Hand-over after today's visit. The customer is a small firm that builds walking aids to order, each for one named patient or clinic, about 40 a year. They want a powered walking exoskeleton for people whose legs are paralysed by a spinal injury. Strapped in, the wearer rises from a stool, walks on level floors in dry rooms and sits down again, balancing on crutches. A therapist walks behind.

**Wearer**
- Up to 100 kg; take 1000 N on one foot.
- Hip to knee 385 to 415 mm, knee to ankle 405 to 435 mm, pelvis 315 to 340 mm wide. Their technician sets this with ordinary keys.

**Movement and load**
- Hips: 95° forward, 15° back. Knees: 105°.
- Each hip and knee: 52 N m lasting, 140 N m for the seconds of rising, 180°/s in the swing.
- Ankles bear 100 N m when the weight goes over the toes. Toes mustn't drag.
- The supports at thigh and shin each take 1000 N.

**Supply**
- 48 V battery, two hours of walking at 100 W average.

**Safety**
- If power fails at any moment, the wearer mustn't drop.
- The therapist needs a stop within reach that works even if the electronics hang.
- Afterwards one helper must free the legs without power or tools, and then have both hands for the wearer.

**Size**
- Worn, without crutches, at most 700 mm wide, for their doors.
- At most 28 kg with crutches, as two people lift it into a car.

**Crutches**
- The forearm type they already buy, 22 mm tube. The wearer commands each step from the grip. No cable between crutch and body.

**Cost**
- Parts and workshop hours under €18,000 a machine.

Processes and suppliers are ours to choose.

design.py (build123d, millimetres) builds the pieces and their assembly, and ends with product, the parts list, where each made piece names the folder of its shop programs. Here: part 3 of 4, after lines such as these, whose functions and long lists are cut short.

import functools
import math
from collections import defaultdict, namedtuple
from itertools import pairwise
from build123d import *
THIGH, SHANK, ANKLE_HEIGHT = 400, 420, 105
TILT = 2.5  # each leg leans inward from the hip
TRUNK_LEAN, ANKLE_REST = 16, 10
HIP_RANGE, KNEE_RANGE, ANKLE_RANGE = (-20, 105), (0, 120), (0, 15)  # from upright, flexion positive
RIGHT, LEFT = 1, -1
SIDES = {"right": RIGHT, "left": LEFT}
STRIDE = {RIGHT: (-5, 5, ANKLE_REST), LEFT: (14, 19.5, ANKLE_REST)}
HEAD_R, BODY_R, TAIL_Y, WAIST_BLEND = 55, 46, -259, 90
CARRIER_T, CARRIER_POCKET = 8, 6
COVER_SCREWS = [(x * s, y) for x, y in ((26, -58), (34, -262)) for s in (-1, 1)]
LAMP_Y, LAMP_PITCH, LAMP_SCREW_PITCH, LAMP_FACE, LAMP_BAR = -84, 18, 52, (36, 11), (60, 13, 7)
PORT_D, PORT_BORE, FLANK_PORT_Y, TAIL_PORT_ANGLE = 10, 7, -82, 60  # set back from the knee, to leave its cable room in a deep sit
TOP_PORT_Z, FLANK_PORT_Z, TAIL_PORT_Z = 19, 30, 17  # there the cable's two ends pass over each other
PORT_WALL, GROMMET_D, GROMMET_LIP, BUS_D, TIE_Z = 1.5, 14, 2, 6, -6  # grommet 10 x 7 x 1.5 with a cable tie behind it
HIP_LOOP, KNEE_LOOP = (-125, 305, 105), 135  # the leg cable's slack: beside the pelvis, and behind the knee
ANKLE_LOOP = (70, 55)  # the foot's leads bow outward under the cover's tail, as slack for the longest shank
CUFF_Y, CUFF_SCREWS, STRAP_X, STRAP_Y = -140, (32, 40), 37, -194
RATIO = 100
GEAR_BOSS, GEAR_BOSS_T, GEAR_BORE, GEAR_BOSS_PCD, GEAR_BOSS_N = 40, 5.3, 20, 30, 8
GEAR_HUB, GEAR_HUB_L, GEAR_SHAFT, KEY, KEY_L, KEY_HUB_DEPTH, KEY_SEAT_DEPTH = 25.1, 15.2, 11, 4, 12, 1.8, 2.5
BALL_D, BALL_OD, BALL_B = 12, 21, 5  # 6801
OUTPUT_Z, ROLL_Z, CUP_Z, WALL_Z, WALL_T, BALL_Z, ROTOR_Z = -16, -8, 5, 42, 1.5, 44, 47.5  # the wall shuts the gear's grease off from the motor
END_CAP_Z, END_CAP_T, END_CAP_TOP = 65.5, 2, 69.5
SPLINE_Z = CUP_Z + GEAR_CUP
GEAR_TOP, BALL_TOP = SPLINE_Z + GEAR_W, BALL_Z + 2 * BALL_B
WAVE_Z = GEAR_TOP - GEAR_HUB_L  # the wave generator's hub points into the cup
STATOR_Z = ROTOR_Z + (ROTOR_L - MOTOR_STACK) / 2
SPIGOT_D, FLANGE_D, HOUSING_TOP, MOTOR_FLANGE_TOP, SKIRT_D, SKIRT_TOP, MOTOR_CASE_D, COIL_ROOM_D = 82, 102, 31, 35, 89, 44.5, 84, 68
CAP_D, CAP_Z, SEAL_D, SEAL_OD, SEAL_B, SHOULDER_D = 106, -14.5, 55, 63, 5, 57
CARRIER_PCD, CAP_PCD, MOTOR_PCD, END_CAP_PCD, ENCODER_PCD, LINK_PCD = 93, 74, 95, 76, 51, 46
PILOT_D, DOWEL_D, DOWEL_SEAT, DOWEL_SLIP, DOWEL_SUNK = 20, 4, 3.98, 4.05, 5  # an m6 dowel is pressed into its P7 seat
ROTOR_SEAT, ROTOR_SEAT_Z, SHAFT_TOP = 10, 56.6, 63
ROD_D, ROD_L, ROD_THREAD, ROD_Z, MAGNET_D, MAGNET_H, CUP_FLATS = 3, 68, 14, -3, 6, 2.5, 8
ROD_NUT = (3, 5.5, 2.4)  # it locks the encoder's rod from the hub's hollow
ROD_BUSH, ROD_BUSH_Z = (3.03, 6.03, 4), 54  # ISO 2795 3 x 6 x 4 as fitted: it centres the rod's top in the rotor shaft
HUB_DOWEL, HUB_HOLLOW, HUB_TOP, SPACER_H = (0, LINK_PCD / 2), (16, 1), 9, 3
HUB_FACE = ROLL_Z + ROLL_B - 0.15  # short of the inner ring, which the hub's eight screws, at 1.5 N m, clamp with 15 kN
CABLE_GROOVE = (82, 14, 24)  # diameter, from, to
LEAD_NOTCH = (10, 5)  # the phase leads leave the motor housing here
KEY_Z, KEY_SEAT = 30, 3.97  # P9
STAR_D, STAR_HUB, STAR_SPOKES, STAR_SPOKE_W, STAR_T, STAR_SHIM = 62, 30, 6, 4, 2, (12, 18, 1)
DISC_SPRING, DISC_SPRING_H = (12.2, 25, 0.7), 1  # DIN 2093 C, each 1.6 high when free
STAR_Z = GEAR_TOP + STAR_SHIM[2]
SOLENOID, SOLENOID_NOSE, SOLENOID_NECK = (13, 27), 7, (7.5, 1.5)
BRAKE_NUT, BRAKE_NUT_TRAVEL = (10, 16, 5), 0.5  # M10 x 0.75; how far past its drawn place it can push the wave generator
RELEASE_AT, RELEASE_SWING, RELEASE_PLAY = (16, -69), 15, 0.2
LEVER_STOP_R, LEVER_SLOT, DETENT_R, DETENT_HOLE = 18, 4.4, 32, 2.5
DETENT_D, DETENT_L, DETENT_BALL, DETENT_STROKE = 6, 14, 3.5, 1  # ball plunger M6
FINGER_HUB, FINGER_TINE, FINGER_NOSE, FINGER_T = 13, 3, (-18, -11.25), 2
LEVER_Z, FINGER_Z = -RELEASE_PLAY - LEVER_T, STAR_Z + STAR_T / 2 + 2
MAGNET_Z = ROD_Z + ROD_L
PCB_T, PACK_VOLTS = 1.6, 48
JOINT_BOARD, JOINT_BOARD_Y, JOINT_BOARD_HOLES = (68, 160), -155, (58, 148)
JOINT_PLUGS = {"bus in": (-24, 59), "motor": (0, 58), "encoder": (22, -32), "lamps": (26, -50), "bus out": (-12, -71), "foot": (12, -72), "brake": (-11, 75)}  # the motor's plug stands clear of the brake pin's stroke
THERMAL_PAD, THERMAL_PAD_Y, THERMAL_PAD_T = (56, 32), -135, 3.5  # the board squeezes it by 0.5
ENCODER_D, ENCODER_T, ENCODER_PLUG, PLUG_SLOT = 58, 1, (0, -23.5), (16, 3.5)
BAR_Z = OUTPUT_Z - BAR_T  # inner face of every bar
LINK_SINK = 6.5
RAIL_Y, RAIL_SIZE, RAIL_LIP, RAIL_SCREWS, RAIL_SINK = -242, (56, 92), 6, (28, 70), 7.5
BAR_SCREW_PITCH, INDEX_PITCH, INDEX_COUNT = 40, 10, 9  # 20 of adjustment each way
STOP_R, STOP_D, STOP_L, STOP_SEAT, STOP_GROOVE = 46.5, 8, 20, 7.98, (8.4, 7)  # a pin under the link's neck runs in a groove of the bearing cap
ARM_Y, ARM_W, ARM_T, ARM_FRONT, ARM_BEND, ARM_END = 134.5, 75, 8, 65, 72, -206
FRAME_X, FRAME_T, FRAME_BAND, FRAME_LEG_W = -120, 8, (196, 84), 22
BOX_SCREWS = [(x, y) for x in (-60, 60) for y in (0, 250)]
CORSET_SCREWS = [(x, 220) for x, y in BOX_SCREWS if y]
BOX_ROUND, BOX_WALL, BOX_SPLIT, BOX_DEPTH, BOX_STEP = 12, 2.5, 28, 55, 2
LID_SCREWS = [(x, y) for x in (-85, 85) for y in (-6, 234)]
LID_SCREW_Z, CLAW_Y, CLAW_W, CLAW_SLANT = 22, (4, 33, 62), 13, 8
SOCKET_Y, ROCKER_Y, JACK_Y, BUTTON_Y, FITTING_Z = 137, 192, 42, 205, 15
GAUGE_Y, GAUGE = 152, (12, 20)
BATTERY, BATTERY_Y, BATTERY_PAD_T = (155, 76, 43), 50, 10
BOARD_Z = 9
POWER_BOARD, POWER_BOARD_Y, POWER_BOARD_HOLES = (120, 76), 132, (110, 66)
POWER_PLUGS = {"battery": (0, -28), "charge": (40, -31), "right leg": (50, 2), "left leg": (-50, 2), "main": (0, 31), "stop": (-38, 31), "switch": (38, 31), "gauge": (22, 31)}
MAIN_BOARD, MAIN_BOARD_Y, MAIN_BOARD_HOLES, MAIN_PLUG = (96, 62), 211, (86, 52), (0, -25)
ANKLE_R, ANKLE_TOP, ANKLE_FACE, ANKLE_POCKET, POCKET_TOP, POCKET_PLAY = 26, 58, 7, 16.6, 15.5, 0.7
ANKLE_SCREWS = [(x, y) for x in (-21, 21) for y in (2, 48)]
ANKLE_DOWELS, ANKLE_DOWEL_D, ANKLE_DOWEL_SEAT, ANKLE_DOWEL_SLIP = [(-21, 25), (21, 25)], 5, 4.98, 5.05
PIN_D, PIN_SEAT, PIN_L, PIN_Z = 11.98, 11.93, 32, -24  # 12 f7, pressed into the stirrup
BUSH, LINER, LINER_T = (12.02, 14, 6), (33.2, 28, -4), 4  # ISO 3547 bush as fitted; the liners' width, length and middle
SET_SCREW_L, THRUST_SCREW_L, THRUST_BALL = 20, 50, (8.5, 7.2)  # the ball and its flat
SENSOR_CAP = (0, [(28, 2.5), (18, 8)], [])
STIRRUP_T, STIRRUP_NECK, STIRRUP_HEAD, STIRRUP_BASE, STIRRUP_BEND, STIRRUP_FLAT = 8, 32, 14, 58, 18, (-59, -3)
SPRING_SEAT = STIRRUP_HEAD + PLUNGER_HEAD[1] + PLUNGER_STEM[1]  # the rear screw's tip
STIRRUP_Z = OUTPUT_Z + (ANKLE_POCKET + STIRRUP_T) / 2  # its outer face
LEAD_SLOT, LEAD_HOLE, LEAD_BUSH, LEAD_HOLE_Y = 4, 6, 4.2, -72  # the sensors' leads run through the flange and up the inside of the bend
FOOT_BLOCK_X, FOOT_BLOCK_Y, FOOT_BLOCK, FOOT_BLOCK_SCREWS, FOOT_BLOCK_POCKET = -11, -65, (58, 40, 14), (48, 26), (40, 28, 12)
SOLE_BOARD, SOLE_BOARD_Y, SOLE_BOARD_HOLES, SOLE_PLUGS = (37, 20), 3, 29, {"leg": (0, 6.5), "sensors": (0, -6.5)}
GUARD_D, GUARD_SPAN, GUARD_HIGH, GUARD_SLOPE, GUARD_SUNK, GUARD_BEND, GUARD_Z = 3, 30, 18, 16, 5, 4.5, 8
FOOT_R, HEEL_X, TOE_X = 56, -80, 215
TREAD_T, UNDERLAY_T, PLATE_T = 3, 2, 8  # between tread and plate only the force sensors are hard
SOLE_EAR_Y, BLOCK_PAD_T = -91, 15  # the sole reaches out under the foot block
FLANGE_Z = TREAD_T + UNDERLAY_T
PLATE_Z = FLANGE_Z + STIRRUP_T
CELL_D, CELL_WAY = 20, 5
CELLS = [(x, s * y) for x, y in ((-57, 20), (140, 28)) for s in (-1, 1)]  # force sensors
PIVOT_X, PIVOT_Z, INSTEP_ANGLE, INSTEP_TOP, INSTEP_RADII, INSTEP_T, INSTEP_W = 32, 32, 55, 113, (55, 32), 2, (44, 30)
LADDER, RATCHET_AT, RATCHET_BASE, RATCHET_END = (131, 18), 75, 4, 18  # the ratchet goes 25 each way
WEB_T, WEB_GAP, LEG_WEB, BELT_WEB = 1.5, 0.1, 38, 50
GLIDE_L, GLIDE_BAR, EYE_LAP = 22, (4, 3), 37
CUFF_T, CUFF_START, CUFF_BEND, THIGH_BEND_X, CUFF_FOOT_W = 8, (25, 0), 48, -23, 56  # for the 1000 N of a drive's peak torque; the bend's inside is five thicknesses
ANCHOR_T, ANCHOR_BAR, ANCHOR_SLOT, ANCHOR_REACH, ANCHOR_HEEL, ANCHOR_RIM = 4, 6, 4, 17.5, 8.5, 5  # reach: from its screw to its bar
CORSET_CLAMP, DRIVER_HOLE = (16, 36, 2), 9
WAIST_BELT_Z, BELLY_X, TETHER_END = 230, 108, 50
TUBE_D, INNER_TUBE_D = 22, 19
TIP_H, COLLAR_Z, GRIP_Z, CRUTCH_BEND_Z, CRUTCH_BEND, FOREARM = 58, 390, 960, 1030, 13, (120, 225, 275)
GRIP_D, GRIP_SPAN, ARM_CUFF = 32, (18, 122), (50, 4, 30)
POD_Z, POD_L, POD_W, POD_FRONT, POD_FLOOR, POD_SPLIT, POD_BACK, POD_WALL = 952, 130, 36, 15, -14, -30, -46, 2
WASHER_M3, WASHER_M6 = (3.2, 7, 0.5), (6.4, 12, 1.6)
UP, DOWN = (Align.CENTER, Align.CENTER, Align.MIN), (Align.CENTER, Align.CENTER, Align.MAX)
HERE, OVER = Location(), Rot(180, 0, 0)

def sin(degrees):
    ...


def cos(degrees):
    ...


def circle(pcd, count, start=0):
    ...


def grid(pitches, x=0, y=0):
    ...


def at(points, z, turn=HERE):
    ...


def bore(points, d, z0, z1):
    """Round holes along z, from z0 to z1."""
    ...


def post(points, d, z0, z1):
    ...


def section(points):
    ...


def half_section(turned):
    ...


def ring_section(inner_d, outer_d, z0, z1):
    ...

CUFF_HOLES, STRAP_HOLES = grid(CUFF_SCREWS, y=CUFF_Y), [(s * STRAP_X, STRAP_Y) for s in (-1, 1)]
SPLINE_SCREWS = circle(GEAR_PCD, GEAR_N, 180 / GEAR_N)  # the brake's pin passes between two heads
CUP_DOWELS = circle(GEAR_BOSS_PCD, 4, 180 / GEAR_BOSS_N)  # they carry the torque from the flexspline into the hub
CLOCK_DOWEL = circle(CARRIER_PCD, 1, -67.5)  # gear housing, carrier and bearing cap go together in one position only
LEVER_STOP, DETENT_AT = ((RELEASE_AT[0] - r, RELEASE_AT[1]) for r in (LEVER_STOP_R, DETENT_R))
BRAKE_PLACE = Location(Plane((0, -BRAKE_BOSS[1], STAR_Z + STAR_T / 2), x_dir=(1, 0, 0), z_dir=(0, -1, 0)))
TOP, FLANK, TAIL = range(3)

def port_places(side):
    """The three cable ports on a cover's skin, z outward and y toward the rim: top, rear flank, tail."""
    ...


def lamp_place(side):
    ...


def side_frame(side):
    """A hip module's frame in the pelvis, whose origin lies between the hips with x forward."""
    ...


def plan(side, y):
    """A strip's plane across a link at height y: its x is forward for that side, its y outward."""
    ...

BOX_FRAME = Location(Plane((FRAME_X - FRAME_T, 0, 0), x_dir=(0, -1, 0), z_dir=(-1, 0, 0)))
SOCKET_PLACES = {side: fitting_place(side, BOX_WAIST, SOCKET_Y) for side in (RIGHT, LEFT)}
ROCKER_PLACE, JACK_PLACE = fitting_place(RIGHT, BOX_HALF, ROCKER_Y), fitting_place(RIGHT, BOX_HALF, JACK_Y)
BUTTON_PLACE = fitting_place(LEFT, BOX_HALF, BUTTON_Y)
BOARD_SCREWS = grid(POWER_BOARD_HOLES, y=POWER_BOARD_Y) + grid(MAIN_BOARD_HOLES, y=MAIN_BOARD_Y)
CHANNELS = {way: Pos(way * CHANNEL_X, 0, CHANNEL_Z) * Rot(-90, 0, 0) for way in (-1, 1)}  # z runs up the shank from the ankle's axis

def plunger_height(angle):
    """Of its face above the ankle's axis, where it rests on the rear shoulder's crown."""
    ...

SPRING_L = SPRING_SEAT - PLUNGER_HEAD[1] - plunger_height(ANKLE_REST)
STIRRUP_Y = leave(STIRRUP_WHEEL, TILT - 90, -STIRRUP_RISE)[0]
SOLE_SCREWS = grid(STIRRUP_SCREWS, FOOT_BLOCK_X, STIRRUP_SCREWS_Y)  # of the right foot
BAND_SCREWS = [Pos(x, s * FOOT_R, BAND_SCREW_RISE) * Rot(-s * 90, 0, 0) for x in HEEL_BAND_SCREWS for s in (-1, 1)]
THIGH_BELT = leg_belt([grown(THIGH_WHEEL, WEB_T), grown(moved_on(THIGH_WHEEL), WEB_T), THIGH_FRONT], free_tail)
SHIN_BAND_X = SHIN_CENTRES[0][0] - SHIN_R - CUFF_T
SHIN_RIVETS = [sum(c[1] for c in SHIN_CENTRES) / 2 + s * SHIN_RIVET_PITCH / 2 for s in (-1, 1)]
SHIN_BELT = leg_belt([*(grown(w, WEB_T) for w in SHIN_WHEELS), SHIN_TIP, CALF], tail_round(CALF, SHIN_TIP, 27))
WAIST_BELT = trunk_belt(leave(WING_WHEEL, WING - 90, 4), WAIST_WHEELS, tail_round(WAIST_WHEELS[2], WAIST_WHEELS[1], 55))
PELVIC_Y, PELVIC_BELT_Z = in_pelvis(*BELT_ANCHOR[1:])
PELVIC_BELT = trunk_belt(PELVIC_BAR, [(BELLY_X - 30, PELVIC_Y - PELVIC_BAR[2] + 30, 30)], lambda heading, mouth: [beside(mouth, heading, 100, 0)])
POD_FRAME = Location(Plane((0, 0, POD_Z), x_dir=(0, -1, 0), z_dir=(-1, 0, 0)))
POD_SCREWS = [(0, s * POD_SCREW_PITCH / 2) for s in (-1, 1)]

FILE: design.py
def make_grommet(blind):
    with BuildPart() as grommet:
        with Locations((0, 0, GROMMET_LIP / 2), (0, 0, -PORT_WALL - GROMMET_LIP / 2)):
            Cylinder(GROMMET_D / 2, GROMMET_LIP)
        fillet(grommet.edges().filter_by(GeomType.CIRCLE), 0.4 * GROMMET_LIP)
        post([(0, 0)], PORT_D, -PORT_WALL, 0)
        bore([(0, 0)], PORT_BORE, -PORT_WALL - GROMMET_LIP, GROMMET_LIP - 0.8 * blind)
    return grommet.part


def make_cable_tie():
    with BuildPart() as tie:
        Cylinder(BUS_D / 2 + 1, 2.5)
        with Locations((0, -BUS_D / 2)):
            Box(5, 3.6, 4.7, align=(Align.CENTER, Align.MAX, Align.CENTER))
        Cylinder(BUS_D / 2, 5, mode=Mode.SUBTRACT)
    return tie.part


def buckle_bars(b, end, way, count):
    """Round bars between two cheeks, from the end at x inward, each with a slot behind it."""
    pitch = b.bar + b.slot
    with Locations((end, 0)):
        Box(2 * count * pitch, b.web + 1, 3 * b.height, mode=Mode.SUBTRACT)
    with Locations(*[Pos(end + way * (b.bar / 2 + k * pitch), 0, b.height / 2) * Rot(90, 0, 0) for k in range(count)]):
        Cylinder(b.bar / 2, b.web + 2)


def make_buckle_socket(b):
    deep = b.socket - 1.6 * b.bar - b.slot  # the pocket for the prongs
    with BuildPart() as socket:
        with BuildSketch():
            with Locations((-b.socket / 2, 0)):
                RectangleRounded(b.socket, b.width, 0.1 * b.width)
            with Locations(*[(-b.mouth - 0.45 * (deep - b.mouth), s * 0.62 * b.width) for s in (-1, 1)]):  # bays where fingers reach the prongs
                Ellipse(0.42 * (deep - b.mouth), 0.27 * b.width, mode=Mode.SUBTRACT)
        extrude(amount=b.height)
        with BuildSketch(Plane.XZ):
            Polygon((0, 0), (0, b.height), (-0.7 * deep, b.height), (-b.socket, 0.72 * b.height), (-b.socket, 0.28 * b.height), (-0.7 * deep, 0), align=None)
        extrude(amount=b.width, both=True, mode=Mode.INTERSECT)
        fillet(socket.faces().sort_by(Axis.Z)[-1].edges() + socket.faces().sort_by(Axis.Z)[0].edges(), 0.06 * b.height)
        with Locations((-deep / 2, 0, b.height / 2)):
            Box(deep, 0.84 * b.width, b.height - 2 * b.wall, mode=Mode.SUBTRACT)
        with Locations((-b.mouth - 0.43 * (deep - b.mouth), 0, b.height / 2)):
            Box(0.86 * (deep - b.mouth), b.width + 1, b.height - 2 * b.wall, mode=Mode.SUBTRACT)
        buckle_bars(b, -b.socket, 1, 1)
    return socket.part


def make_buckle_plug(b):
    tip, base, arm, thick = b.socket - 1.6 * b.bar - b.slot - 1, b.length - b.socket, 0.42 * b.width - 0.2, 0.09 * b.width
    barb, middle = -b.mouth - 0.2, -(b.mouth + tip) / 2
    with BuildPart() as plug:
        with BuildSketch(Plane.XY.offset(b.wall + 0.2)):
            for s in (-1, 1):  # prongs, each with a shoulder behind the socket's mouth
                with BuildLine():
                    Polyline((1, s * (arm - thick)), (1, s * arm), (barb, s * arm), (barb, s * b.width / 2))
                    Spline((barb, s * b.width / 2), (middle, s * 0.47 * b.width), (-tip, s * 0.24 * b.width))
                    Polyline((-tip, s * 0.24 * b.width), (-tip, s * 0.17 * b.width), (middle, s * (arm - thick)), (1, s * (arm - thick)))
                make_face()
            with Locations((1 - 0.42 * tip, 0)):
                Rectangle(0.84 * tip, 0.12 * b.width)
        extrude(amount=b.height - 2 * b.wall - 0.4)
        with BuildSketch(Plane.XZ):
            Polygon((0.1, 0), (0.1, b.height), (0.2 * base, b.height), (base, 0.7 * b.height), (base, 0.3 * b.height), (0.2 * base, 0), align=None)
        extrude(amount=b.width / 2, both=True)
        fillet(plug.edges().group_by(Axis.X)[-1].filter_by(Axis.Z), 0.1 * b.width)
        buckle_bars(b, base, -1, 2)
    return plug.part


def make_glide(web):
    (bar, thick), gap = GLIDE_BAR, 2 * WEB_T + WEB_GAP
    with BuildPart() as glide:
        Box(GLIDE_L, web + 7, gap + 2 * thick)
        fillet(glide.edges(), 1.4)
        Box(GLIDE_L, web + 1, gap, mode=Mode.SUBTRACT)
        Box(GLIDE_L - 2 * bar, web + 1, 2 * gap, align=DOWN, mode=Mode.SUBTRACT)
        with GridLocations(GLIDE_L / 2 + bar, 0, 2, 1):
            Box(GLIDE_L / 2, web + 1, 2 * gap, align=UP, mode=Mode.SUBTRACT)
    return glide.part


def make_ratchet():
    with BuildPart() as ratchet:
        with BuildSketch(Plane.YZ):
            Polygon((-14, -RATCHET_BASE), (14, -RATCHET_BASE), (14, 6), (24, 10), (23, 12), (-2, 12), (-14, 6), align=None)
        extrude(amount=13, both=True)
        Box(LADDER[1] + 0.2, 60, INSTEP_T + 0.1, align=UP, mode=Mode.SUBTRACT)
        with Locations((0, -4, 8)):
            Box(18, 14, 6, align=UP, mode=Mode.SUBTRACT)
        bore([(0, 0)], 3, -RATCHET_BASE, 0)
    return ratchet.part


def make_ankle_sensor():
    with BuildPart() as cap:
        revolve(half_section(SENSOR_CAP), Axis.Z)
        bore([(0, 0)], BUSH[1], 0, 4.5)
    return cap.part


def make_block(size):
    with BuildPart() as block:
        Box(*size, align=UP)
        fillet(block.edges(), min(size) / 10)
    return block.part


def make_gauge():
    with BuildPart() as gauge:
        Box(*GAUGE, BOX_WALL, align=DOWN)
        with Locations((0, 0, -BOX_WALL)):
            Box(GAUGE[0] + 8, GAUGE[1] + 8, 5, align=DOWN)
    return gauge.part


def make_leg_socket():
    with BuildPart() as socket:
        revolve(half_section((-12, [(16, 0), (19, 2), (16, 8)], [])), Axis.Z)
    return socket.part


def make_leg_plug():
    with BuildPart() as plug:
        revolve(half_section((2.5, [(19, 13), (16, 27), (12, 34)], [(16, 8), (BUS_D + 0.5, 34)])), Axis.Z)
    return plug.part


def make_rocker():
    with BuildPart() as rocker:
        Box(19, 12.7, 11, align=DOWN)
        Box(7.8, 4.8, 17.1, align=DOWN)
        Box(21, 15, 2, align=UP)
        with BuildSketch(Plane.XZ):
            Polygon((-8.3, 2), (8.3, 2), (8.3, 5.1), (0, 3.1), (-8.3, 3.1), align=None)
        extrude(amount=5, both=True)
    return rocker.part


def make_jack():
    with BuildPart() as jack:
        revolve(half_section((-13, [(6.5, -8), (8, 0), (10, 2)], [])), Axis.Z)
        bore([(0, 0)], 5.7, -6, 2)
    return jack.part


def make_stop_button():
    with BuildPart() as button:
        revolve(half_section((-9.5, [(16, 0), (20, 5), (13, 13), (30, 20)], [])), Axis.Z)
        revolve(section([(0, 20), (14.6, 20), (12, 24.5), (7, 27), (0, 27)]), Axis.Z)
    return button.part


def make_stop_contacts():
    with BuildPart() as contacts:
        with Locations((0, 0, -9.5)):
            Box(20, 20, 6, align=DOWN)
            Box(17.3, 17.8, 18.5, align=DOWN)
            with GridLocations(8.8, 13.3, 2, 2):
                Box(2.8, 0.5, 24.5, align=DOWN)
    return contacts.part


FOREARM_FRAME = Pos(0, 0, CRUTCH_BEND_Z) * Rot(0, -CRUTCH_BEND, 0)
GRIP_FRAME = Pos(0, 0, GRIP_Z) * Rot(0, 90, 0)

def make_crutch_tube():
    with BuildPart() as tube:
        with BuildLine():
            FilletPolyline((0, 0, COLLAR_Z), (0, 0, CRUTCH_BEND_Z), (FOREARM_FRAME * Pos(0, 0, FOREARM[0])).position, radius=100)
        with BuildSketch(Plane.XY.offset(COLLAR_Z)):
            Circle(TUBE_D / 2)
        sweep()
        post([(0, 0)], INNER_TUBE_D, 15, COLLAR_Z)
        with Locations(FOREARM_FRAME):
            post([(0, 0)], INNER_TUBE_D, FOREARM[0] - 1, FOREARM[1] + 30)
        with Locations(GRIP_FRAME):
            post([(0, 0)], 20, 0, GRIP_SPAN[1])
            bore([(0, 0)], 5, -TUBE_D, GRIP_SPAN[1])
            bore([(0, 0)], 12, GRIP_SPAN[1] - 24, GRIP_SPAN[1])
        with Locations(POD_FRAME):
            bore(POD_SCREWS, 4, 0, TUBE_D)
            bore([(0, COLLAR_Z + 45 + 25 * k - POD_Z) for k in range(9)], 7, TUBE_D / 2 - 3, TUBE_D)
        with Locations(FOREARM_FRAME * Rot(90, 0, 0), FOREARM_FRAME * Rot(90, 0, 0) * Rot(0, 180, 0)):
            bore([(0, 25 + 25 * k) for k in range(3)], 6, TUBE_D / 2 - 3, TUBE_D)
    return tube.part


def make_crutch_tip():
    with BuildPart() as tip:
        revolve(section([(0, 0), (20, 0), (22, 3), (21, 14), (16, 30), (15, TIP_H), (INNER_TUBE_D / 2, TIP_H), (INNER_TUBE_D / 2, 15), (0, 15)]), Axis.Z)
    return tip.part


def make_crutch_collar():
    with BuildPart() as collar:
        revolve(half_section((-8, [(TUBE_D + 5, 14)], [(INNER_TUBE_D, 0), (TUBE_D, 14)])), Axis.Z)
    return collar.part


def make_crutch_grip():
    with BuildPart() as grip:
        revolve(ring_section(20, GRIP_D, *GRIP_SPAN), Axis.Z)
        fillet(grip.edges().filter_by(GeomType.CIRCLE).group_by(SortBy.RADIUS)[-1], 5)
    return grip.part


def make_crutch_cuff():
    (radius, wall, height), (_, socket, top) = ARM_CUFF, FOREARM
    with BuildPart() as cuff:
        post([(0, 0)], 27, socket, top)
        with Locations((8, 0, top - 4)):
            Box(24, 24, height - 4)
        with Locations(Pos(4, 0, top - 6) * Rot(90, 0, 0)):
            Cylinder(5, 30)
        with BuildSketch(Plane.XY.offset(top - height / 2)):
            with Locations((radius + 14, 0)):
                Circle(radius)
                Circle(radius - wall, mode=Mode.SUBTRACT)
                Rectangle(radius + 1, 30, align=(Align.MIN, Align.CENTER), mode=Mode.SUBTRACT)
        extrude(amount=height)
        bore([(0, 0)], INNER_TUBE_D, socket, socket + 30)
    return cuff.part


def make_crutch_button():
    with BuildPart() as button:
        revolve(half_section((-20, [(12, 0), (18, 2), (14, 8)], [])), Axis.Z)
    return button.part


# ================================================================ Putting together
PLACES, BODIES, JOINS, GROUPS = defaultdict(list), defaultdict(list, pelvis=[]), [], []
JOINTS, COUPLES, FOLLOWERS, DRIVES, STOPS, SPRINGS, CABLES = [], [], [], [], [], [], []
OUT, IN, UPWARD, DOWNWARD, FORWARD = (0, 0, 1), (0, 0, -1), (0, 1, 0), (0, -1, 0), (1, 0, 0)


def point(frame, at=(0, 0, 0)):
    return [round(v, 3) for v in (frame * Pos(*at)).position]


def heading(frame, way=OUT):
    return [round(v, 6) for v in ((frame * Pos(*way)).position - frame.position).normalized()]


class Group:
    """Pieces that are built up aside, in a frame of their own, and then go in as one."""

    def __init__(self, name, frame, body):
        self.name, self.frame, self.body, self.steps = name, frame, body, []

    def new(self, piece, place=HERE, body=None):
        PLACES[piece].append(self.frame * place)
        name = f"{piece}-{len(PLACES[piece])}"
        BODIES[body or self.body].append(name)
        return name

    def step(self, names, way, travel, frame=HERE):
        if isinstance(way, str):
            how = {"in_place": way}
        elif isinstance(travel, list):
            how = {"path": [[round(v * far, 3) for v in heading(self.frame * frame, w)] for w, far in zip(way, travel)]}
        else:
            how = {"from": heading(self.frame * frame, way), "travel": travel}
        self.steps.append({"put": names, **(how if self.steps else {})})

    def put(self, piece, places=HERE, way=None, travel=90, body=None, **joins):
        """Copies that come along way, or along their own z; joins name what they are glued, pressed or snapped to."""
        places = places if isinstance(places, list) else [places]
        names = [self.new(piece, place, body) for place in places]
        self.step(names, way or OUT, travel, HERE if way else places[0])
        JOINS.extend([name, other, join] for join, other in joins.items() for name in names)
        return names if len(names) > 1 else names[0]

    def swing(self, hinge, angle):
        """The last copy is hooked on at the hinge's x axis, and ends its way by turning about it."""
        self.steps[-1]["turn"] = {"at": point(self.frame * hinge), "axis": heading(self.frame * hinge, FORWARD), "angle": angle}

    def part(self, name, place=HERE, body=None):
        return Group(f"{self.name} {name}", self.frame * place, body or self.body)

    def take(self, group, way, travel=120):
        GROUPS.append({"group": group.name, "steps": group.steps})
        self.step([f"@{group.name}"], way, travel)


def cable(d, finish, *stations):
    """Stations are (body, frame, point) or (body, frame, point, direction)."""
    CABLES.append({"d": d, "finish": finish, "through": [[body, point(frame, spot), *[heading(frame, w) for w in way]] for body, frame, spot, *way in stations]})


def stance(side):
    lead, knee, ankle = STRIDE[side]
    return TRUNK_LEAN + lead, knee, ankle


def leg_frames(pelvis, side):
    """The upper and the lower link's frame at the hip, knee and ankle, and the foot's frame on the floor."""
    hip, knee, ankle = stance(side)
    hanger = pelvis * side_frame(side)
    thigh = hanger * Rot(0, 0, side * hip)
    thigh_end = thigh * Pos(0, -THIGH)
    shank = thigh_end * Rot(0, 0, -side * knee)
    shank_end = shank * Pos(0, -SHANK)
    stirrup_head = shank_end * Rot(0, 0, side * ankle)
    head_in_foot = Location(Plane((0, side * STIRRUP_Y, ANKLE_HEIGHT), x_dir=(side, 0, 0), z_dir=(0, -side, 0))) * Rot(TILT, 0, 0) * Pos(0, 0, -STIRRUP_Z)
    return hanger, thigh, thigh_end, shank, shank_end, stirrup_head, stirrup_head * head_in_foot.inverse()


STANCE = leg_frames(Rot(0, TRUNK_LEAN, 0), RIGHT)[-1].position
PELVIS = Pos(-STANCE.X, 0, 0.1 - STANCE.Z) * Rot(0, TRUNK_LEAN, 0)
JOINT_BOARD_FRAME = Pos(0, JOINT_BOARD_Y, CARRIER_T + SPACER_H)
ENCODER_FRAME = Pos(0, 0, END_CAP_TOP + ENCODER_T) * Rot(0, 180, 0)  # its parts face the magnets
POLES = ((-1, "red rubber"), (1, "black rubber"))
PLUG_H = 9  # where a lead leaves its plug, above the board
LEG_CORES = [(2, "red rubber"), (2, "black rubber"), (1.8, "grey rubber"), (1.8, "blue rubber")]  # 1.5 mm2 for VM and its return; VL with VS; the CAN pair


def motor_group(drive, rotor):
    """Stator, rotor, brake and wave generator; returns the group and the copies that the drive names."""
    motor = drive.part("motor")
    housing = motor.put("Motor housing")
    stator = motor.new("Motor stator", Pos(0, 0, STATOR_Z))
    motor.step([stator, motor.new("Motor windings", Pos(0, 0, STATOR_Z))], OUT, 40)
    JOINS.append([stator, housing, "glue"])
    inner_rings = []
    for z in (BALL_Z + BALL_B, BALL_Z):
        outer, inner = motor.new("Rotor bearing outer ring", Pos(0, 0, z)), motor.new("Rotor bearing inner ring", Pos(0, 0, z), rotor)
        motor.step([outer, inner], IN, 30)
        JOINS.append([outer, housing, "press"])
        inner_rings.append(inner)
    motor.put("Bearing snap ring", Pos(0, 0, BALL_Z - 1), IN, 20, snap=housing)
    keyed = motor.part("shaft", body=rotor)
    shaft = keyed.put("Rotor shaft")
    keyed.put("Rod bush", Pos(0, 0, ROD_BUSH_Z), OUT, 20, press=shaft)
    for z in (DISC_SPRING[2], 0):
        spring = keyed.put("Disc spring", Pos(0, 0, STAR_Z + STAR_T + z), IN, 30)
    star = keyed.put("Brake star", Pos(0, 0, STAR_Z), IN, 30, f"{rotor} star")
    keyed.put("Brake shim", Pos(0, 0, GEAR_TOP), IN, 30)
    keyed.put("Key", Pos(0, GEAR_SHAFT / 2 - KEY_SEAT_DEPTH, KEY_Z), UPWARD, 15, press=shaft)
    wave = keyed.put("Wave generator", Pos(0, 0, GEAR_TOP) * Rot(0, 180, 0), IN, 30)
    keyed.put("Thin nut M10, thread lock", Pos(0, 0, WAVE_Z - BRAKE_NUT[2]), IN, 15)
    motor.take(keyed, IN, 40)
    JOINS.extend([ring, shaft, "press"] for ring in inner_rings)
    motor.put("Circlip 12", Pos(0, 0, BALL_TOP), OUT, 20, rotor, snap=shaft)
    bell = motor.part("bell", body=rotor)
    hub = bell.put("Rotor hub", press=shaft)
    magnets = bell.put("Motor rotor", Pos(0, 0, STATOR_Z), IN, 30, glue=hub)
    bell.put("Encoder ring", Pos(0, 0, SHAFT_TOP), OUT, 15, glue=hub)
    motor.take(bell, OUT, 30)
    motor.put("Motor end cap", HERE, OUT, 20)
    motor.put("Countersunk screw M3x8", at(circle(END_CAP_PCD, 6), END_CAP_Z + END_CAP_T), travel=20)
    motor.step([motor.new(piece, BRAKE_PLACE) for piece in ("Brake solenoid", "Brake pin")], DOWNWARD, 30)
    return motor, stator, magnets, wave, [spring, star]


def release_screw(group, place, body):
    group.put("Washer M3", place, travel=10, body=body)
    group.put("Button screw M3x8", place * Pos(0, 0, WASHER_M3[2]), travel=20, body=body)


def release_lever(plate, carrier, release):
    """The brake release's spindle, lever, stop pin and detent go onto the bare carrier."""
    pin = plate.put("Dowel 4x12", Pos(*LEVER_STOP, CARRIER_T - 12), OUT, 30, press=carrier)
    plate.put("Release spindle", Pos(*RELEASE_AT), OUT, 20, release)
    lever = plate.put("Release lever", Pos(*RELEASE_AT, LEVER_Z), IN, 15, release)
    release_screw(plate, Pos(*RELEASE_AT, LEVER_Z) * OVER, release)
    seat_place, detent = Pos(*DETENT_AT) * OVER, f"{release} detent"
    pressed = DETENT_STROKE - RELEASE_PLAY - (DETENT_BALL - math.sqrt(DETENT_BALL ** 2 - DETENT_HOLE ** 2)) / 2
    ball = plate.new("Detent ball", seat_place * Pos(0, 0, -pressed), detent)
    plate.step([plate.new("Detent body", seat_place), ball], OUT, 20)

    axis = heading(plate.frame)
    JOINTS.append({"name": release, "type": "hinge", "on": plate.body, "moves": release, "at": point(plate.frame, RELEASE_AT), "axis": axis,
                   "range": [0, RELEASE_SWING], "holds_by": [ball, lever]})
    JOINTS.append({"name": detent, "type": "slide", "on": plate.body, "moves": detent, "at": point(plate.frame, DETENT_AT), "axis": axis,
                   "range": [-pressed, DETENT_STROKE - pressed]})
    FOLLOWERS.append({"joint": detent, "between": [ball, lever], "toward": -1})
    STOPS.extend({"joint": release, "at": a, "between": [lever, pin]} for a in (0, RELEASE_SWING))


def cover_group(drive, side, blind_port):
    cover = drive.part("cover")
    shell = cover.put("Right cover" if side == RIGHT else "Left cover")
    cover.put("Insert M4", at(COVER_SCREWS, CARRIER_T, OVER), travel=15, press=shell)
    lamps = cover.part("lamps", lamp_place(side))
    holder = lamps.put("Lamp holder")
    for piece, way in (("Red lamp", 1), ("Yellow lamp", -1)):
        lamps.put(piece, Pos(way * LAMP_PITCH / 2, 0, -6), IN, 20, glue=holder)
    cover.take(lamps, [(-side, 0, 0), IN], [5.3, 40])
    cover.put("Tapping screw 2.9x9.5", [lamp_place(side) * Pos(s * LAMP_SCREW_PITCH / 2, 0) for s in (-1, 1)], travel=20)
    for k, place in enumerate(port_places(side)):
        cover.put("Blind grommet" if k == blind_port else "Grommet", place, travel=15, snap=shell)
        cover.swing(place * Pos(0, -PORT_D / 2, -PORT_WALL / 2), 30)
    return cover


def glide_place(strip, run, share, middle=0):
    """On a straight of a strip, at that share of its length; middle: of the layers that pass through, from the strip's back."""
    return Location(strip.plane(run)) * Pos(strip.stations[run] + share * strip.runs[run][2], 0, middle - WEB_GAP / 2)


def strapped(group, kind, belt, strap, tab, glides):
    """Lays out a buckle and the glides, each (place, 0 on the strap or 1 on the tab), and threads the webbing through them.
    An eye is sewn to its own webbing, and so is captive on its bar. A glide is tacked to one layer; the strap runs free in the ladder lock."""
    socket, plug = (group.new(f"{kind} buckle {half}", belt.buckle) for half in ("socket", "plug"))
    group.step([socket, plug], OUT, 0)
    keepers = [(group.put(f"{kind} glide", place, OUT, 80), half) for place, half in glides]
    halves = group.put(strap, HERE, "threaded"), group.put(tab, HERE, "threaded", sew=socket)
    JOINS.extend([halves[half], keeper, "sew"] for keeper, half in keepers)
    return halves


def leg_strap(drive, side, belt, strap, tab, glides=()):
    loop = drive.part("strap", plan(side, STRAP_Y))
    loop.put("Strap anchor", [Rot(0, turn, 0) * Pos(STRAP_X, -ANCHOR_T / 2) * Rot(90, 0, 0) for turn in (180, 0)], OUT, 80)
    strapped(loop, "Leg", belt, strap, tab, [(glide_place(belt.tab, 2, 0.5, WEB_T + WEB_GAP), 1), *glides])
    drive.take(loop, [IN, DOWNWARD], [2.5, 150])
    drive.put("Button screw M5x10, thread lock", at(STRAP_HOLES, -ANCHOR_T, OVER), [IN, DOWNWARD], [12, 150])


def thigh_cuff(drive, side):
    cuff = drive.part("cuff", plan(side, CUFF_Y))
    cuff.put("Thigh pad", HERE, (1, 0.4, 0), 150, glue=cuff.put("Thigh shell"))
    drive.take(cuff, IN, 60)
    drive.put("Button screw M5x16, thread lock", at(CUFF_HOLES, -CUFF_T, OVER), travel=18)
    leg_strap(drive, side, THIGH_BELT, "Thigh strap", "Thigh tab")


def shin_cuff(drive, side):
    cuff = drive.part("cuff", plan(-side, CUFF_Y))
    cuff.put("Shin band")
    shell = cuff.put("Shin shell", HERE, FORWARD, 100)
    cuff.put("Rivet 4x10", [Pos(SHIN_BAND_X, v) * Rot(0, -90, 0) for v in SHIN_RIVETS], travel=15)
    cuff.put("Shin pad", HERE, FORWARD, 100, glue=shell)
    drive.take(cuff, IN, 60)
    drive.put("Button screw M5x16, thread lock", at(CUFF_HOLES, -CUFF_T, OVER), travel=18)
    leg_strap(drive, -side, SHIN_BELT, "Calf strap", "Calf tab", [(glide_place(SHIN_BELT.strap, 5, 0.5), 0)])


def drive_module(joint, side, upper, lower, output, frame, turn, limits, pin, blind_port):
    """One hip or knee drive. It rides on the lower body in frame; its output is fast to the upper body in output, whose stop pin is given."""
    drive, rotor, release, held = Group(f"{joint} drive", frame, lower), f"{joint} rotor", f"{joint} brake release", frame.inverse() * output
    drive.put("Gear housing")
    hub = drive.part("output", held, upper)
    spindle = hub.put("Output hub")
    hub.put("Dowel 4x12", Pos(*HUB_DOWEL, OUTPUT_Z - DOWEL_SUNK), IN, 20, press=spindle)
    hub.put("Dowel 4x12", at(CUP_DOWELS, HUB_FACE - DOWEL_SUNK), OUT, 20, press=spindle)
    hub.put("Bearing shim", Pos(0, 0, ROLL_Z - 1), OUT, 30)
    outer, inner = hub.new("Roller bearing outer ring", Pos(0, 0, ROLL_Z), lower), hub.new("Roller bearing inner ring", Pos(0, 0, ROLL_Z))
    hub.step([outer, inner], OUT, 30)
    hub.put("Clamp ring", HERE, OUT, 20)
    drive.take(hub, IN, 90)
    plate = drive.part("plate")
    carrier = plate.put("Carrier")
    plate.put("Dowel 4x20", at(CLOCK_DOWEL, -7), OUT, 30, press=carrier)
    release_lever(plate, carrier, release)
    drive.take(plate, IN, 80)
    drive.put("Cap screw M4x10, thread lock", at(circle(CARRIER_PCD, 8), 4, OVER), travel=40)
    cap = drive.part("cap")
    ring = cap.put(f"{joint.capitalize()} cap")
    cap.put("Shaft seal", Pos(0, 0, CAP_Z), IN, 15, press=ring)
    drive.take(cap, IN, 40)
    drive.put("Cap screw M4x10, thread lock", at(circle(CAP_PCD, 8), CAP_Z + 4.2, OVER), travel=30)
    flexspline = drive.put("Flexspline", held * Pos(0, 0, SPLINE_Z), OUT, 70, upper)
    drive.put("Washer ring", held * Pos(0, 0, CUP_Z + GEAR_BOSS_T), OUT, 70, upper)
    drive.put("Cap screw M4x16, thread lock", [held * p for p in at(circle(GEAR_BOSS_PCD, GEAR_BOSS_N), CUP_Z + GEAR_BOSS_T + 2)], travel=70, body=upper)
    drive.put("Circular spline", Pos(0, 0, SPLINE_Z), OUT, 50)
    drive.put("Cap screw M4x20, thread lock", at(SPLINE_SCREWS, GEAR_TOP), travel=50)
    drive.put("Thermal pad", Pos(0, THERMAL_PAD_Y, CARRIER_T), glue=carrier)
    drive.put("Spacer M3", at(grid(JOINT_BOARD_HOLES, y=JOINT_BOARD_Y), CARRIER_T))
    drive.put("Joint board", JOINT_BOARD_FRAME)
    drive.put("Cap screw M3x12", [JOINT_BOARD_FRAME * p for p in at(grid(JOINT_BOARD_HOLES), PCB_T)])
    motor, stator, magnets, wave, clutch = motor_group(drive, rotor)
    drive.take(motor, OUT, 50)
    drive.put("Cap screw M3x10", at(circle(MOTOR_PCD, 6), MOTOR_FLANGE_TOP), travel=50)
    drive.put("Release finger", Pos(*RELEASE_AT, FINGER_Z), OUT, 30, release)
    release_screw(drive, Pos(*RELEASE_AT, FINGER_Z + FINGER_T), release)
    stem = drive.part("stem", body=upper)
    cup = stem.put("Magnet cup")
    stem.put("Sensor magnet", Pos(0, 0, MAGNET_Z), OUT, 15, glue=cup)
    stem.put("Encoder rod", Pos(0, 0, ROD_Z), IN, 20, glue=cup)
    drive.take(stem, OUT, 80)
    drive.put("Nut M3, thread lock", Pos(0, 0, HUB_HOLLOW[1] - ROD_NUT[2]), IN, 30, upper)
    drive.put("Encoder board", ENCODER_FRAME, OUT, 15)
    drive.put("Button screw M2.5x5", at(circle(ENCODER_PCD, 3, 90), ENCODER_FRAME.position.Z), travel=20)
    drive.put("Bar rail", Pos(0, RAIL_Y), IN, 40)
    drive.put("Cap screw M5x16, thread lock", at(grid(RAIL_SCREWS, y=RAIL_Y), OUTPUT_Z + RAIL_SINK, OVER), travel=40)
    drive.put("Cable tie", [place * Pos(0, 0, TIE_Z) * Rot(0, 0, 90 * (k == TOP)) for k, place in enumerate(port_places(side)) if k != blind_port], "tied")
    drive.take(cover_group(drive, side, blind_port), OUT, 80)
    drive.put("Button screw M4x14", at(COVER_SCREWS, 0, OVER), travel=40)

    axis = heading(frame, (0, 0, turn))
    JOINTS.append({"name": joint, "type": "hinge", "on": upper, "moves": lower, "at": point(frame), "axis": axis, "range": limits})
    JOINTS.append({"name": rotor, "type": "hinge", "on": lower, "moves": rotor, "at": point(frame), "axis": axis})
    JOINTS.append({"name": f"{joint} brake slip", "type": "hinge", "on": rotor, "moves": f"{rotor} star", "at": point(frame), "axis": axis, "holds_by": clutch})
    COUPLES.append({"follows": rotor, "drive": joint, "ratio": RATIO, "between": [wave, flexspline], "unit": True})
    DRIVES.append({"joint": joint, "by": [stator, magnets], "rated": 52, "peak": 140, "speed": 180, "brake": True})
    STOPS.extend({"joint": joint, "at": a, "between": [pin, ring]} for a in limits)

    board = frame * JOINT_BOARD_FRAME
    notch_z = END_CAP_Z - LEAD_NOTCH[1] / 2 - 0.5
    for x, colour in ((-2.5, "red rubber"), (0, "black rubber"), (2.5, "blue rubber")):
        plug = JOINT_PLUGS["motor"]
        cable(1.8, colour, (lower, frame, (x, -33.2, notch_z), DOWNWARD), (lower, frame, (x, -44, notch_z - 0.6), (0, -1, -0.2)),
              (lower, frame, (x, -80, 53), (0, -1, -0.4)), (lower, frame, (plug[0] + 1.6 * x, JOINT_BOARD_Y + plug[1], 38), IN),
              (lower, board, (plug[0] + 1.6 * x, plug[1], PCB_T + PLUG_H), IN))
    cable(1.6, "grey rubber", (lower, frame * ENCODER_FRAME, (0, ENCODER_PLUG[1] - 2, ENCODER_T + 1.5), DOWNWARD), (lower, frame, (0, -39, END_CAP_Z + 1.5), (0, -1, -0.25)),
          (lower, frame, (0, -54, 62), (0, -1, -0.15)), (lower, frame, (0, -150, 44), DOWNWARD), (lower, board, (*JOINT_PLUGS["encoder"], PCB_T + 4), IN))
    for pole, colour in POLES:
        x, y = JOINT_PLUGS["brake"]
        cable(1, colour, (lower, frame * BRAKE_PLACE, (-SOLENOID[0] / 2, 0, SOLENOID[1] - 3 + pole), (-1, 0, 0)), (lower, frame * BRAKE_PLACE, (pole - 12, -7, SOLENOID[1] + pole), DOWNWARD),
              (lower, board, (x + pole, y, PCB_T + 6), IN))
    for way in (-1, 1):  # two leads for each lamp
        for pole, colour in POLES:
            cable(1, colour, (lower, frame * lamp_place(side), (way * LAMP_PITCH / 2 + 1.27 * pole, 0, -10), IN), (lower, frame, (side * 24 + 0.6 * pole, -116, 40 + way), DOWNWARD),
                  (lower, board, (JOINT_PLUGS["lamps"][0], JOINT_PLUGS["lamps"][1] + 1.25 * way + 0.6 * pole, PCB_T + 6), IN))
    return drive


def foot_group(name, side, shank_end, head, sole):
    """The foot, and the shank bar with the ankle closed over it."""
    shank, body = f"{name} shank", f"{name} foot"
    foot = Group(body, sole, body)
    stirrup_name = foot.put(f"{name.title()} stirrup", Location(Plane((0, 0, 0), x_dir=(0, side, 0), z_dir=(side, 0, 0))))
    tray, level = foot.part("tray"), Pos(0, 0, PLATE_Z)
    plate = tray.put(f"{name.title()} foot plate", level)
    tray.put("Heel band", level)
    for place in BAND_SCREWS:
        tray.put("Button screw M3x8", level * place, travel=15)
    instep = Location(Plane((PIVOT_X, 0, PIVOT_Z), x_dir=(0, side, 0), z_dir=(side * sin(INSTEP_ANGLE), 0, -side * cos(INSTEP_ANGLE))))
    ladder = instep * Pos(-FOOT_R, 0) * Rot(0, -90, 0)
    tray.put("Ladder strap", ladder, travel=20)
    tray.put("Rivet 4x4", ladder * Pos(0, 0, INSTEP_T), travel=15)
    binding = tray.part("binding")
    strap = binding.put("Instep strap", instep)
    binding.put("Ratchet buckle", ladder * Pos(0, RATCHET_AT), travel=20)
    binding.put("Button screw M3x5", ladder * Pos(0, RATCHET_AT, -RATCHET_BASE - INSTEP_T) * OVER, travel=15)
    binding.put("Instep pad", instep, (-cos(INSTEP_ANGLE), 0, -sin(INSTEP_ANGLE)), 130, glue=strap)
    tray.take(binding, (cos(INSTEP_ANGLE), 0, sin(INSTEP_ANGLE)), 140)
    tray.put("Rivet 4x4", instep * Pos(FOOT_R + INSTEP_T, 0) * Rot(0, 90, 0), travel=15)
    foot.take(tray, (0, side, 0), 120)
    foot.put("Countersunk screw M5x16, thread lock", at([(x, side * y) for x, y in SOLE_SCREWS], PLATE_Z + PLATE_T), travel=20)
    face_up = HERE if side == RIGHT else OVER
    layer = foot.put("Sensor layer", Pos(0, 0, FLANGE_Z + STIRRUP_T / 2) * face_up, IN, 20, glue=plate)
    foot.put("Force sensor", at(CELLS, TREAD_T), IN, 20, glue=plate)
    underlay = foot.put("Underlay", Pos(0, 0, TREAD_T + UNDERLAY_T / 2) * face_up, IN, 20, glue=layer)
    foot.put("Tread", Pos(0, 0, TREAD_T / 2) * face_up, IN, 20, glue=underlay)
    foot.put("Block pad", Pos(FOOT_BLOCK_X, side * (SOLE_EAR_Y + FOOT_BLOCK[2] / 2), FLANGE_Z), (0, -side, 0), 30, glue=underlay)

    ankle = Group(f"{name} lower leg", head, body)
    ankle.take(foot, OUT)
    pin = ankle.put("Ankle pin", Pos(0, 0, PIN_Z), OUT, 40, press=stirrup_name)
    ankle.put("Sensor magnet", Pos(0, 0, PIN_Z + PIN_L), OUT, 15, glue=pin)
    ankle.put("Lead bush", Pos(side * FOOT_BLOCK_X, LEAD_HOLE_Y, STIRRUP_Z - STIRRUP_T), travel=20, glue=stirrup_name)
    block = Pos(side * FOOT_BLOCK_X, FOOT_BLOCK_Y, STIRRUP_Z)
    board_screws = [(s * SOLE_BOARD_HOLES / 2, SOLE_BOARD_Y) for s in (-1, 1)]
    ankle.put("Spacer M2.5", [block * p for p in at(board_screws, 0)], travel=20)
    ankle.put("Sole board", block * Pos(0, SOLE_BOARD_Y, SPACER_H), travel=20)
    ankle.put("Button screw M2.5x8", [block * p for p in at(board_screws, SPACER_H + PCB_T)], travel=20)
    lid = ankle.part("block", block)
    cover = lid.put("Foot block")
    lid.put("Cable guard", Pos(-side * GUARD_SPAN / 2, FOOT_BLOCK[1] / 2, GUARD_Z) * Rot(0, 90 - side * 90, 0), UPWARD, 15, glue=cover)
    ankle.take(lid, OUT, 30)
    ankle.put("Button screw M3x18", [block * p for p in at(grid(FOOT_BLOCK_SCREWS), FOOT_BLOCK[2])], travel=30)

    swung, floor = head.inverse() * shank_end, OUTPUT_Z + ANKLE_POCKET
    ankle.put("Ankle liner", swung * Pos(0, 0, OUTPUT_Z), IN, 20, shank)
    ankle.put("Ankle liner", swung * Pos(0, 0, floor - LINER_T), OUT, 20, shank)
    bar = ankle.part("bar", swung, shank)
    bar_name = bar.put("Shank bar")
    bar.put("Ankle bush", Pos(0, 0, OUTPUT_Z - BUSH[2]), travel=15, press=bar_name)
    bar.put("Dowel 5x16", at(ANKLE_DOWELS, OUTPUT_Z - 8), travel=20, press=bar_name)
    ankle.take(bar, [IN, UPWARD], [22, 60])
    case = ankle.part("housing", swung, shank)
    housing = case.put(f"{name.title()} ankle housing")
    case.put("Ankle bush", Pos(0, 0, floor), IN, 30, press=housing)
    case.put("Ankle sensor", Pos(0, 0, ANKLE_FACE), travel=15, glue=housing)
    ankle.take(case, OUT, 35)
    ankle.put("Button screw M4x30", [swung * p for p in at(ANKLE_SCREWS, ANKLE_FACE)], travel=40, body=shank)
    rear, front = swung * CHANNELS[-side], swung * CHANNELS[side]
    slider, lift = f"{name} ankle plunger", plunger_height(ANKLE_REST)
    plunger = ankle.put("Ankle plunger", rear * Pos(0, 0, lift), travel=60, body=slider)
    spring = ankle.put("Ankle spring", rear * Pos(0, 0, SPRING_SEAT - SPRING_L), travel=60, body=shank)  # it drops in free, and its screw presses it
    heel_stop = ankle.put("Set screw M12x20", rear * Pos(0, 0, SPRING_SEAT + SET_SCREW_L), travel=30, body=shank)
    toe_stop = ankle.put("Thrust screw", front * Pos(0, 0, STIRRUP_HEAD), travel=60, body=shank)
    ankle.put("Lock nut", [place * Pos(0, 0, ANKLE_TOP) for place in (rear, front)], travel=20, body=shank)

    limits = [a - stance(side)[2] for a in ANKLE_RANGE]
    JOINTS.append({"name": f"{name} ankle", "type": "hinge", "on": shank, "moves": body, "at": point(head), "axis": heading(head, (0, 0, side)), "range": limits,
                   "after": {f"{name} hip": 25, f"{name} knee": 50}})
    JOINTS.append({"name": slider, "type": "slide", "on": shank, "moves": slider, "at": point(head * rear, (0, 0, lift)), "axis": heading(head * rear),
                   "range": [plunger_height(a) - lift for a in reversed(ANKLE_RANGE)]})
    FOLLOWERS.append({"joint": slider, "between": [plunger, stirrup_name], "toward": -1})
    STOPS.extend({"joint": f"{name} ankle", "at": a, "between": [stirrup_name, stop]} for a, stop in zip(limits, (plunger, toe_stop)))
    STOPS.append({"joint": slider, "at": STIRRUP_HEAD - lift, "between": [plunger, heel_stop]})
    SPRINGS.append({"copy": spring, "from": [slider, point(head * rear, (0, 0, SPRING_SEAT - SPRING_L))], "to": [shank, point(head * rear, (0, 0, SPRING_SEAT))]})

    board, mid = head * block * Pos(0, SOLE_BOARD_Y, SPACER_H + PCB_T), FLANGE_Z + STIRRUP_T / 2
    for x, y in CELLS:  # two thin leads from each force sensor
        way, toward = math.copysign(1, y), math.copysign(1, FOOT_BLOCK_X - x)
        lane, plug_y = FOOT_BLOCK_X - 0.6 * toward, SOLE_PLUGS["sensors"][1]
        for pole, colour in POLES:
            layer = 0.7 * way + 0.35 * pole
            z, hole_y, across = mid + layer, LEAD_HOLE_Y + layer, -side * toward * (2 + way + pole / 2)
            cable(0.6, colour, (body, sole, (x, y - way * CELL_D / 2, z), (0, -way, 0)), (body, sole, (x + toward * 4, 0, z), (toward, 0, 0)),
                  (body, sole, (lane - toward * 4, 0, z), (toward, 0, 0)), (body, sole, (lane, -side * 5, z), (0, -side, 0)), (body, sole, (lane, -side * 53, z), (0, -side, 0)),
                  (body, sole, (lane, -side * (57.5 - layer), PLATE_Z + 1), (0, -0.3 * side, 1)),
                  (body, head, (side * lane, hole_y, STIRRUP_Z - STIRRUP_T - 2), OUT), (body, head, (side * lane, hole_y, STIRRUP_Z - 2), OUT),
                  (body, board, (across, plug_y - 8.5, -1.5), OUT), (body, board, (across, plug_y - 4.6, 1.4), UPWARD))
    return ankle, head * block, board

def leg(whole, name, side, hip_pin):
    hanger, thigh, thigh_end, shank, shank_end, head, sole = leg_frames(PELVIS, side)
    hip_angle, knee_angle, _ = stance(side)
    upper, lower, outward = f"{name} thigh", f"{name} shank", heading(hanger)
    hip_limits, knee_limits = [a - hip_angle for a in HIP_RANGE], [a - knee_angle for a in KNEE_RANGE]
    hub_screws = at(circle(LINK_PCD, 6), BAR_Z + LINK_SINK, OVER)

    def clamp_bar(frame, body):
        seats = [frame * p for p in at([(0, RAIL_Y + s * BAR_SCREW_PITCH / 2) for s in (-1, 1)], BAR_Z, OVER)]
        whole.put("Washer M6", seats, travel=10, body=body)
        whole.put("Button screw M6x25", [p * Pos(0, 0, WASHER_M6[2]) for p in seats], travel=30, body=body)

    hip = drive_module(f"{name} hip", side, "pelvis", upper, hanger, thigh, side, hip_limits, hip_pin, FLANK)
    thigh_cuff(hip, side)
    whole.take(hip, outward, 230)
    whole.put("Cap screw M5x12, thread lock", [hanger * p for p in hub_screws], travel=25)
    bar = Group(f"{name} thigh bar", thigh_end, upper)
    knee_pin = bar.put("Stop pin", Pos(0, STOP_R, BAR_Z), OUT, 30, press=bar.put("Thigh bar"))
    whole.take(bar, heading(thigh, DOWNWARD), 150)
    clamp_bar(thigh, upper)

    knee = drive_module(f"{name} knee", side, upper, lower, thigh_end, shank, -side, knee_limits, knee_pin, TOP)
    shin_cuff(knee, side)
    whole.take(knee, outward, 200)
    whole.put("Cap screw M5x12, thread lock", [thigh_end * p for p in hub_screws], travel=25, body=upper)
    ankle, block, sole_board = foot_group(name, side, shank_end, head, sole)
    whole.take(ankle, heading(shank, DOWNWARD), 150)
    clamp_bar(shank, lower)

    def plug(body, frame, which, way):
        return body, frame * JOINT_BOARD_FRAME, (*JOINT_PLUGS[which], PCB_T + PLUG_H), way

    top, flank, tail = port_places(side)
    cable(BUS_D, "black rubber", ("pelvis", PELVIS * BOX_FRAME * SOCKET_PLACES[side], (0, 0, 34), OUT), ("pelvis", PELVIS, (HIP_LOOP[0], -side * HIP_LOOP[1], HIP_LOOP[2]), FORWARD),
          (upper, thigh * top, (0, 0, 12), IN), (upper, thigh * top, (0, 0, TIE_Z - 1), IN))
    groove = CABLE_GROOVE[0] / 2 + 1.2
    for k, (d, colour) in enumerate(LEG_CORES):  # the jacket ends at the tie; its cores lie side by side in the gear housing's groove
        z = 2.1 * (k - 1.5)
        round_gear = [(upper, thigh, (-groove * sin(a), groove * cos(a), TOP_PORT_Z + z), (-cos(a), -sin(a), 0)) for a in (9, 40, 75, 110, 140)]
        cable(d, colour, (upper, thigh, (0, HEAD_R + TIE_Z - 1, TOP_PORT_Z + 0.6 * z), DOWNWARD), *round_gear,
              (upper, thigh, (-14, -56, TOP_PORT_Z + z), (0.1, -1, 0.2)), (upper, thigh, (-19, -80, 36 + z), (-0.3, -1, 0.3)), plug(upper, thigh, "bus in", (-0.1, -0.2, -1)))
        across = [(lower, shank, (x, y - z, 31), way) for x, y, way in ((28, -92, (-0.7, -1, 0)), (12, -111, (-1, -0.2, 0)), (-12, -111, (-1, 0.2, 0)))] if side == LEFT else []
        cable(d, colour, (lower, shank * flank, (0.6 * z, 0, TIE_Z - 1), IN), *across, (lower, shank * JOINT_BOARD_FRAME, (JOINT_PLUGS["bus in"][0], JOINT_PLUGS["bus in"][1] - z, PCB_T + PLUG_H), IN))
    cable(BUS_D, "black rubber", plug(upper, thigh, "bus out", (0, -0.6, 1)), (upper, thigh, (-10, -250, 30), DOWNWARD), (upper, thigh * tail, (0, 0, TIE_Z - 1), OUT),
          (upper, thigh * tail, (0, 0, 6), OUT), (upper, thigh_end, (-side * KNEE_LOOP, 0, (TAIL_PORT_Z + FLANK_PORT_Z) / 2), DOWNWARD),
          (lower, shank * flank, (0, 0, 14), IN), (lower, shank * flank, (0, 0, TIE_Z - 1), IN))
    for x, d, ending in ((-1.2, 3.4, [(lower, shank_end, (-side * 46, *ANKLE_LOOP), DOWNWARD),
                                      (lower, shank_end, (-side * 33, 20, 12), DOWNWARD), (lower, shank_end, (-side * 26, -20, 14), (side * 0.7, -0.7, -0.1)),
                                      (f"{name} foot", block, (0, 22, 6.5), (0, -1, -0.3)), (f"{name} foot", sole_board, (0, SOLE_PLUGS["leg"][1] + 4.6, 1.6), DOWNWARD)]),
                         (1.8, 2, [(lower, shank_end, (-side * 30, *ANKLE_LOOP), (side * 0.35, -1, 0)), (lower, shank_end, (0, SENSOR_CAP[1][1][0] / 2, ANKLE_FACE + 5), DOWNWARD)])):
        start = (JOINT_PLUGS["foot"][0] + 2 * x, JOINT_PLUGS["foot"][1], PCB_T + 6)
        cable(d, "black rubber", (lower, shank * JOINT_BOARD_FRAME, start, (0, -0.6, 1)), (lower, shank, (4, -252, 24 + 2 * x), DOWNWARD),
              (lower, shank, point(tail * Pos(0, 0, -6) * Pos(x, 0)), heading(tail)), (lower, shank, point(tail * Pos(x, 0, 4)), heading(tail)), *ending)


def control_box():
    box = Group("control box", PELVIS * BOX_FRAME, "pelvis")
    base = box.put("Box base")
    box.put("Insert M4", at(BOX_SCREWS, 0, OVER), travel=15, press=base)
    box.put("Insert M3", at(BOARD_SCREWS, BOARD_Z), travel=40, press=base)
    for side, place in SOCKET_PLACES.items():
        box.put("Leg socket", place, travel=20)
        box.put("Leg socket nut", place * Pos(0, 0, -BOX_WALL) * OVER, travel=20)
        box.put("Leg plug", place, travel=20)
    box.put("Main switch", ROCKER_PLACE, travel=25, snap=base)
    box.put("Charge socket", JACK_PLACE, travel=20)
    box.put("Thin nut M8", JACK_PLACE * Pos(0, 0, -BOX_WALL) * OVER, [(-1, 0, 0), OUT], [11.5, 40])
    box.put("Stop button", BUTTON_PLACE, travel=20)
    box.put("Stop button nut", BUTTON_PLACE * Pos(0, 0, -BOX_WALL) * OVER, travel=15)
    box.put("Stop button contacts", BUTTON_PLACE, OUT, 40)
    power, main = Pos(0, POWER_BOARD_Y, BOARD_Z), Pos(0, MAIN_BOARD_Y, BOARD_Z)
    box.put("Power board", power, travel=40)
    box.put("Main board", main, travel=40)
    box.put("Cap screw M3x6", at(BOARD_SCREWS, BOARD_Z + PCB_T), travel=40)
    box.put("Battery", Pos(0, BATTERY_Y, BOX_WALL), travel=40)
    lid = box.part("lid")
    shell = lid.put("Box lid")
    lid.put("Insert M4", at(LID_SCREWS, BOX_SPLIT, OVER), travel=40, press=shell)
    lid.put("Charge gauge", Pos(0, GAUGE_Y, BOX_DEPTH), IN, 70, glue=shell)
    lid.put("Battery pad", Pos(0, BATTERY_Y, BOX_DEPTH - BOX_WALL - BATTERY_PAD_T), IN, 70, glue=shell)
    box.take(lid, OUT, 70)
    box.put("Cap screw M4x12", at(LID_SCREWS, LID_SCREW_Z, OVER), travel=40)

    def lead(d, colour, start, over, which, shift=0, height=PLUG_H, rise=0):
        x, y = POWER_PLUGS[which]
        cable(d, colour, ("pelvis", box.frame * start[0], *start[1:]), ("pelvis", box.frame, over), ("pelvis", box.frame * power, (x + shift, y + rise, PCB_T + height), IN))

    top = Pos(0, BATTERY_Y + BATTERY[1] / 2, 0)
    for s, colour in POLES:
        lead(4, colour, (top, (3 * s, 0, 40), UPWARD), (1.5 * s, 99 - 2 * s, 38 - 2 * s), "battery", 0, 14, -3.6 * s)
        lead(1.5, colour, (JACK_PLACE, (2 * s, 0, -13), IN), (82 + s, 84 + 2 * s, 32), "charge", s)
        lead(1.5, colour, (ROCKER_PLACE, (3 * s, 0, -17), IN), (58, 178 + 2 * s, 30), "switch", s)
        for pair in (-1, 1):
            lead(1.5, colour, (BUTTON_PLACE, (4.4 * pair, 6.6 * s, -34), IN), (-48 + 2 * s, 186 + 2 * pair, 32), "stop", 1.25 * s - 2.5 * pair)
        lead(1.2, colour, (Pos(0, GAUGE_Y, BOX_DEPTH), (0, s, -BOX_WALL - 5), IN), (12, 158 + s, 36), "gauge", s)
        lead(1.5, colour, (main, (MAIN_PLUG[0] - 6 + s, MAIN_PLUG[1], PCB_T + 6), OUT), (s - 6, 174, 32), "main", s - 6)
    lead(3, "grey rubber", (main, (MAIN_PLUG[0] + 2, MAIN_PLUG[1], PCB_T + 6), OUT), (2, 174, 32), "main", 2)
    for name, side in SIDES.items():
        for k, (d, colour) in enumerate(LEG_CORES):
            lane = 3 * (k - 1.5)
            lead(d, colour, (SOCKET_PLACES[side], (lane, 0, -12), IN), (side * 61, SOCKET_Y + lane, 28), f"{name} leg", rise=1.4 * lane)
    return box


def corset(whole, frame, arms):
    """Both belts pull on metal: the pelvic belt on its anchors, the waist belt on the hangers."""
    for name, side in SIDES.items():
        hanger = PELVIS * side_frame(side)
        cushion = whole.part(f"{name} cushion", hanger * plan(side, ARM_Y))
        pad = cushion.put("Hip pad")
        cushion.put("Hip liner", HERE, (1, -1, 0), 40, glue=pad)
        whole.take(cushion, [heading(hanger, (side, 0, -1)), heading(hanger, UPWARD)], [22, 260])
        JOINS.append([pad, arms[side], "glue"])
        whole.put("Arm sleeve", hanger * plan(side, ARM_Y), heading(hanger, (-side, 0, 1)), 40, glue=arms[side])
    whole.put("Sacral pad", PELVIS, heading(PELVIS, IN), 30, glue=frame)

    level = PELVIS * Pos(0, 0, PELVIC_BELT_Z)
    socket, plug = (whole.new(f"Belt buckle {half}", level * PELVIC_BELT.buckle) for half in ("socket", "plug"))
    whole.step([socket, plug], heading(PELVIS, FORWARD), 60)
    whole.put("Pelvic belt", level, "threaded")  # its eye, and the tab's, are closed round their anchors' bars
    whole.put("Pelvic tab", level, "threaded", sew=socket)

    waist, strap, tab = whole.part("waist belt", PELVIS * Pos(0, 0, WAIST_BELT_Z)), WAIST_BELT.strap, WAIST_BELT.tab
    glides = [(glide_place(strap, 0, 0.75), 0), (glide_place(strap, 2, 0.4), 0), (glide_place(tab, 3, 0.6), 1), (glide_place(tab, 5, 0.25), 1)]
    halves = strapped(waist, "Belt", WAIST_BELT, "Waist belt", "Waist tab", glides)
    shell = waist.put("Corset shell", Pos(0, 0, -WAIST_BELT_Z), OUT, 100)
    JOINS.extend([half, shell, "sew"] for half in halves)
    waist.put("Belly pad", HERE, OUT, 100, glue=halves[0])
    whole.take(waist, heading(PELVIS, OUT), 120)
    for half, turn in zip(halves, (HERE, OVER)):
        whole.put("Waist tether", waist.frame * turn, "threaded", sew=half)
    seats, ways = [PELVIS * BOX_FRAME * p for p in at(CORSET_SCREWS, -FRAME_T - WEB_T, OVER)], [heading(PELVIS, FORWARD), heading(PELVIS, OUT)]
    whole.put("Strap clamp", seats, ways, [3, 130])
    whole.put("Button screw M5x10, thread lock", [p * Pos(0, 0, CORSET_CLAMP[2]) for p in seats], ways, [12, 130])
    whole.put("Lumbar pad", PELVIS, ways, [6, 130], glue=shell)
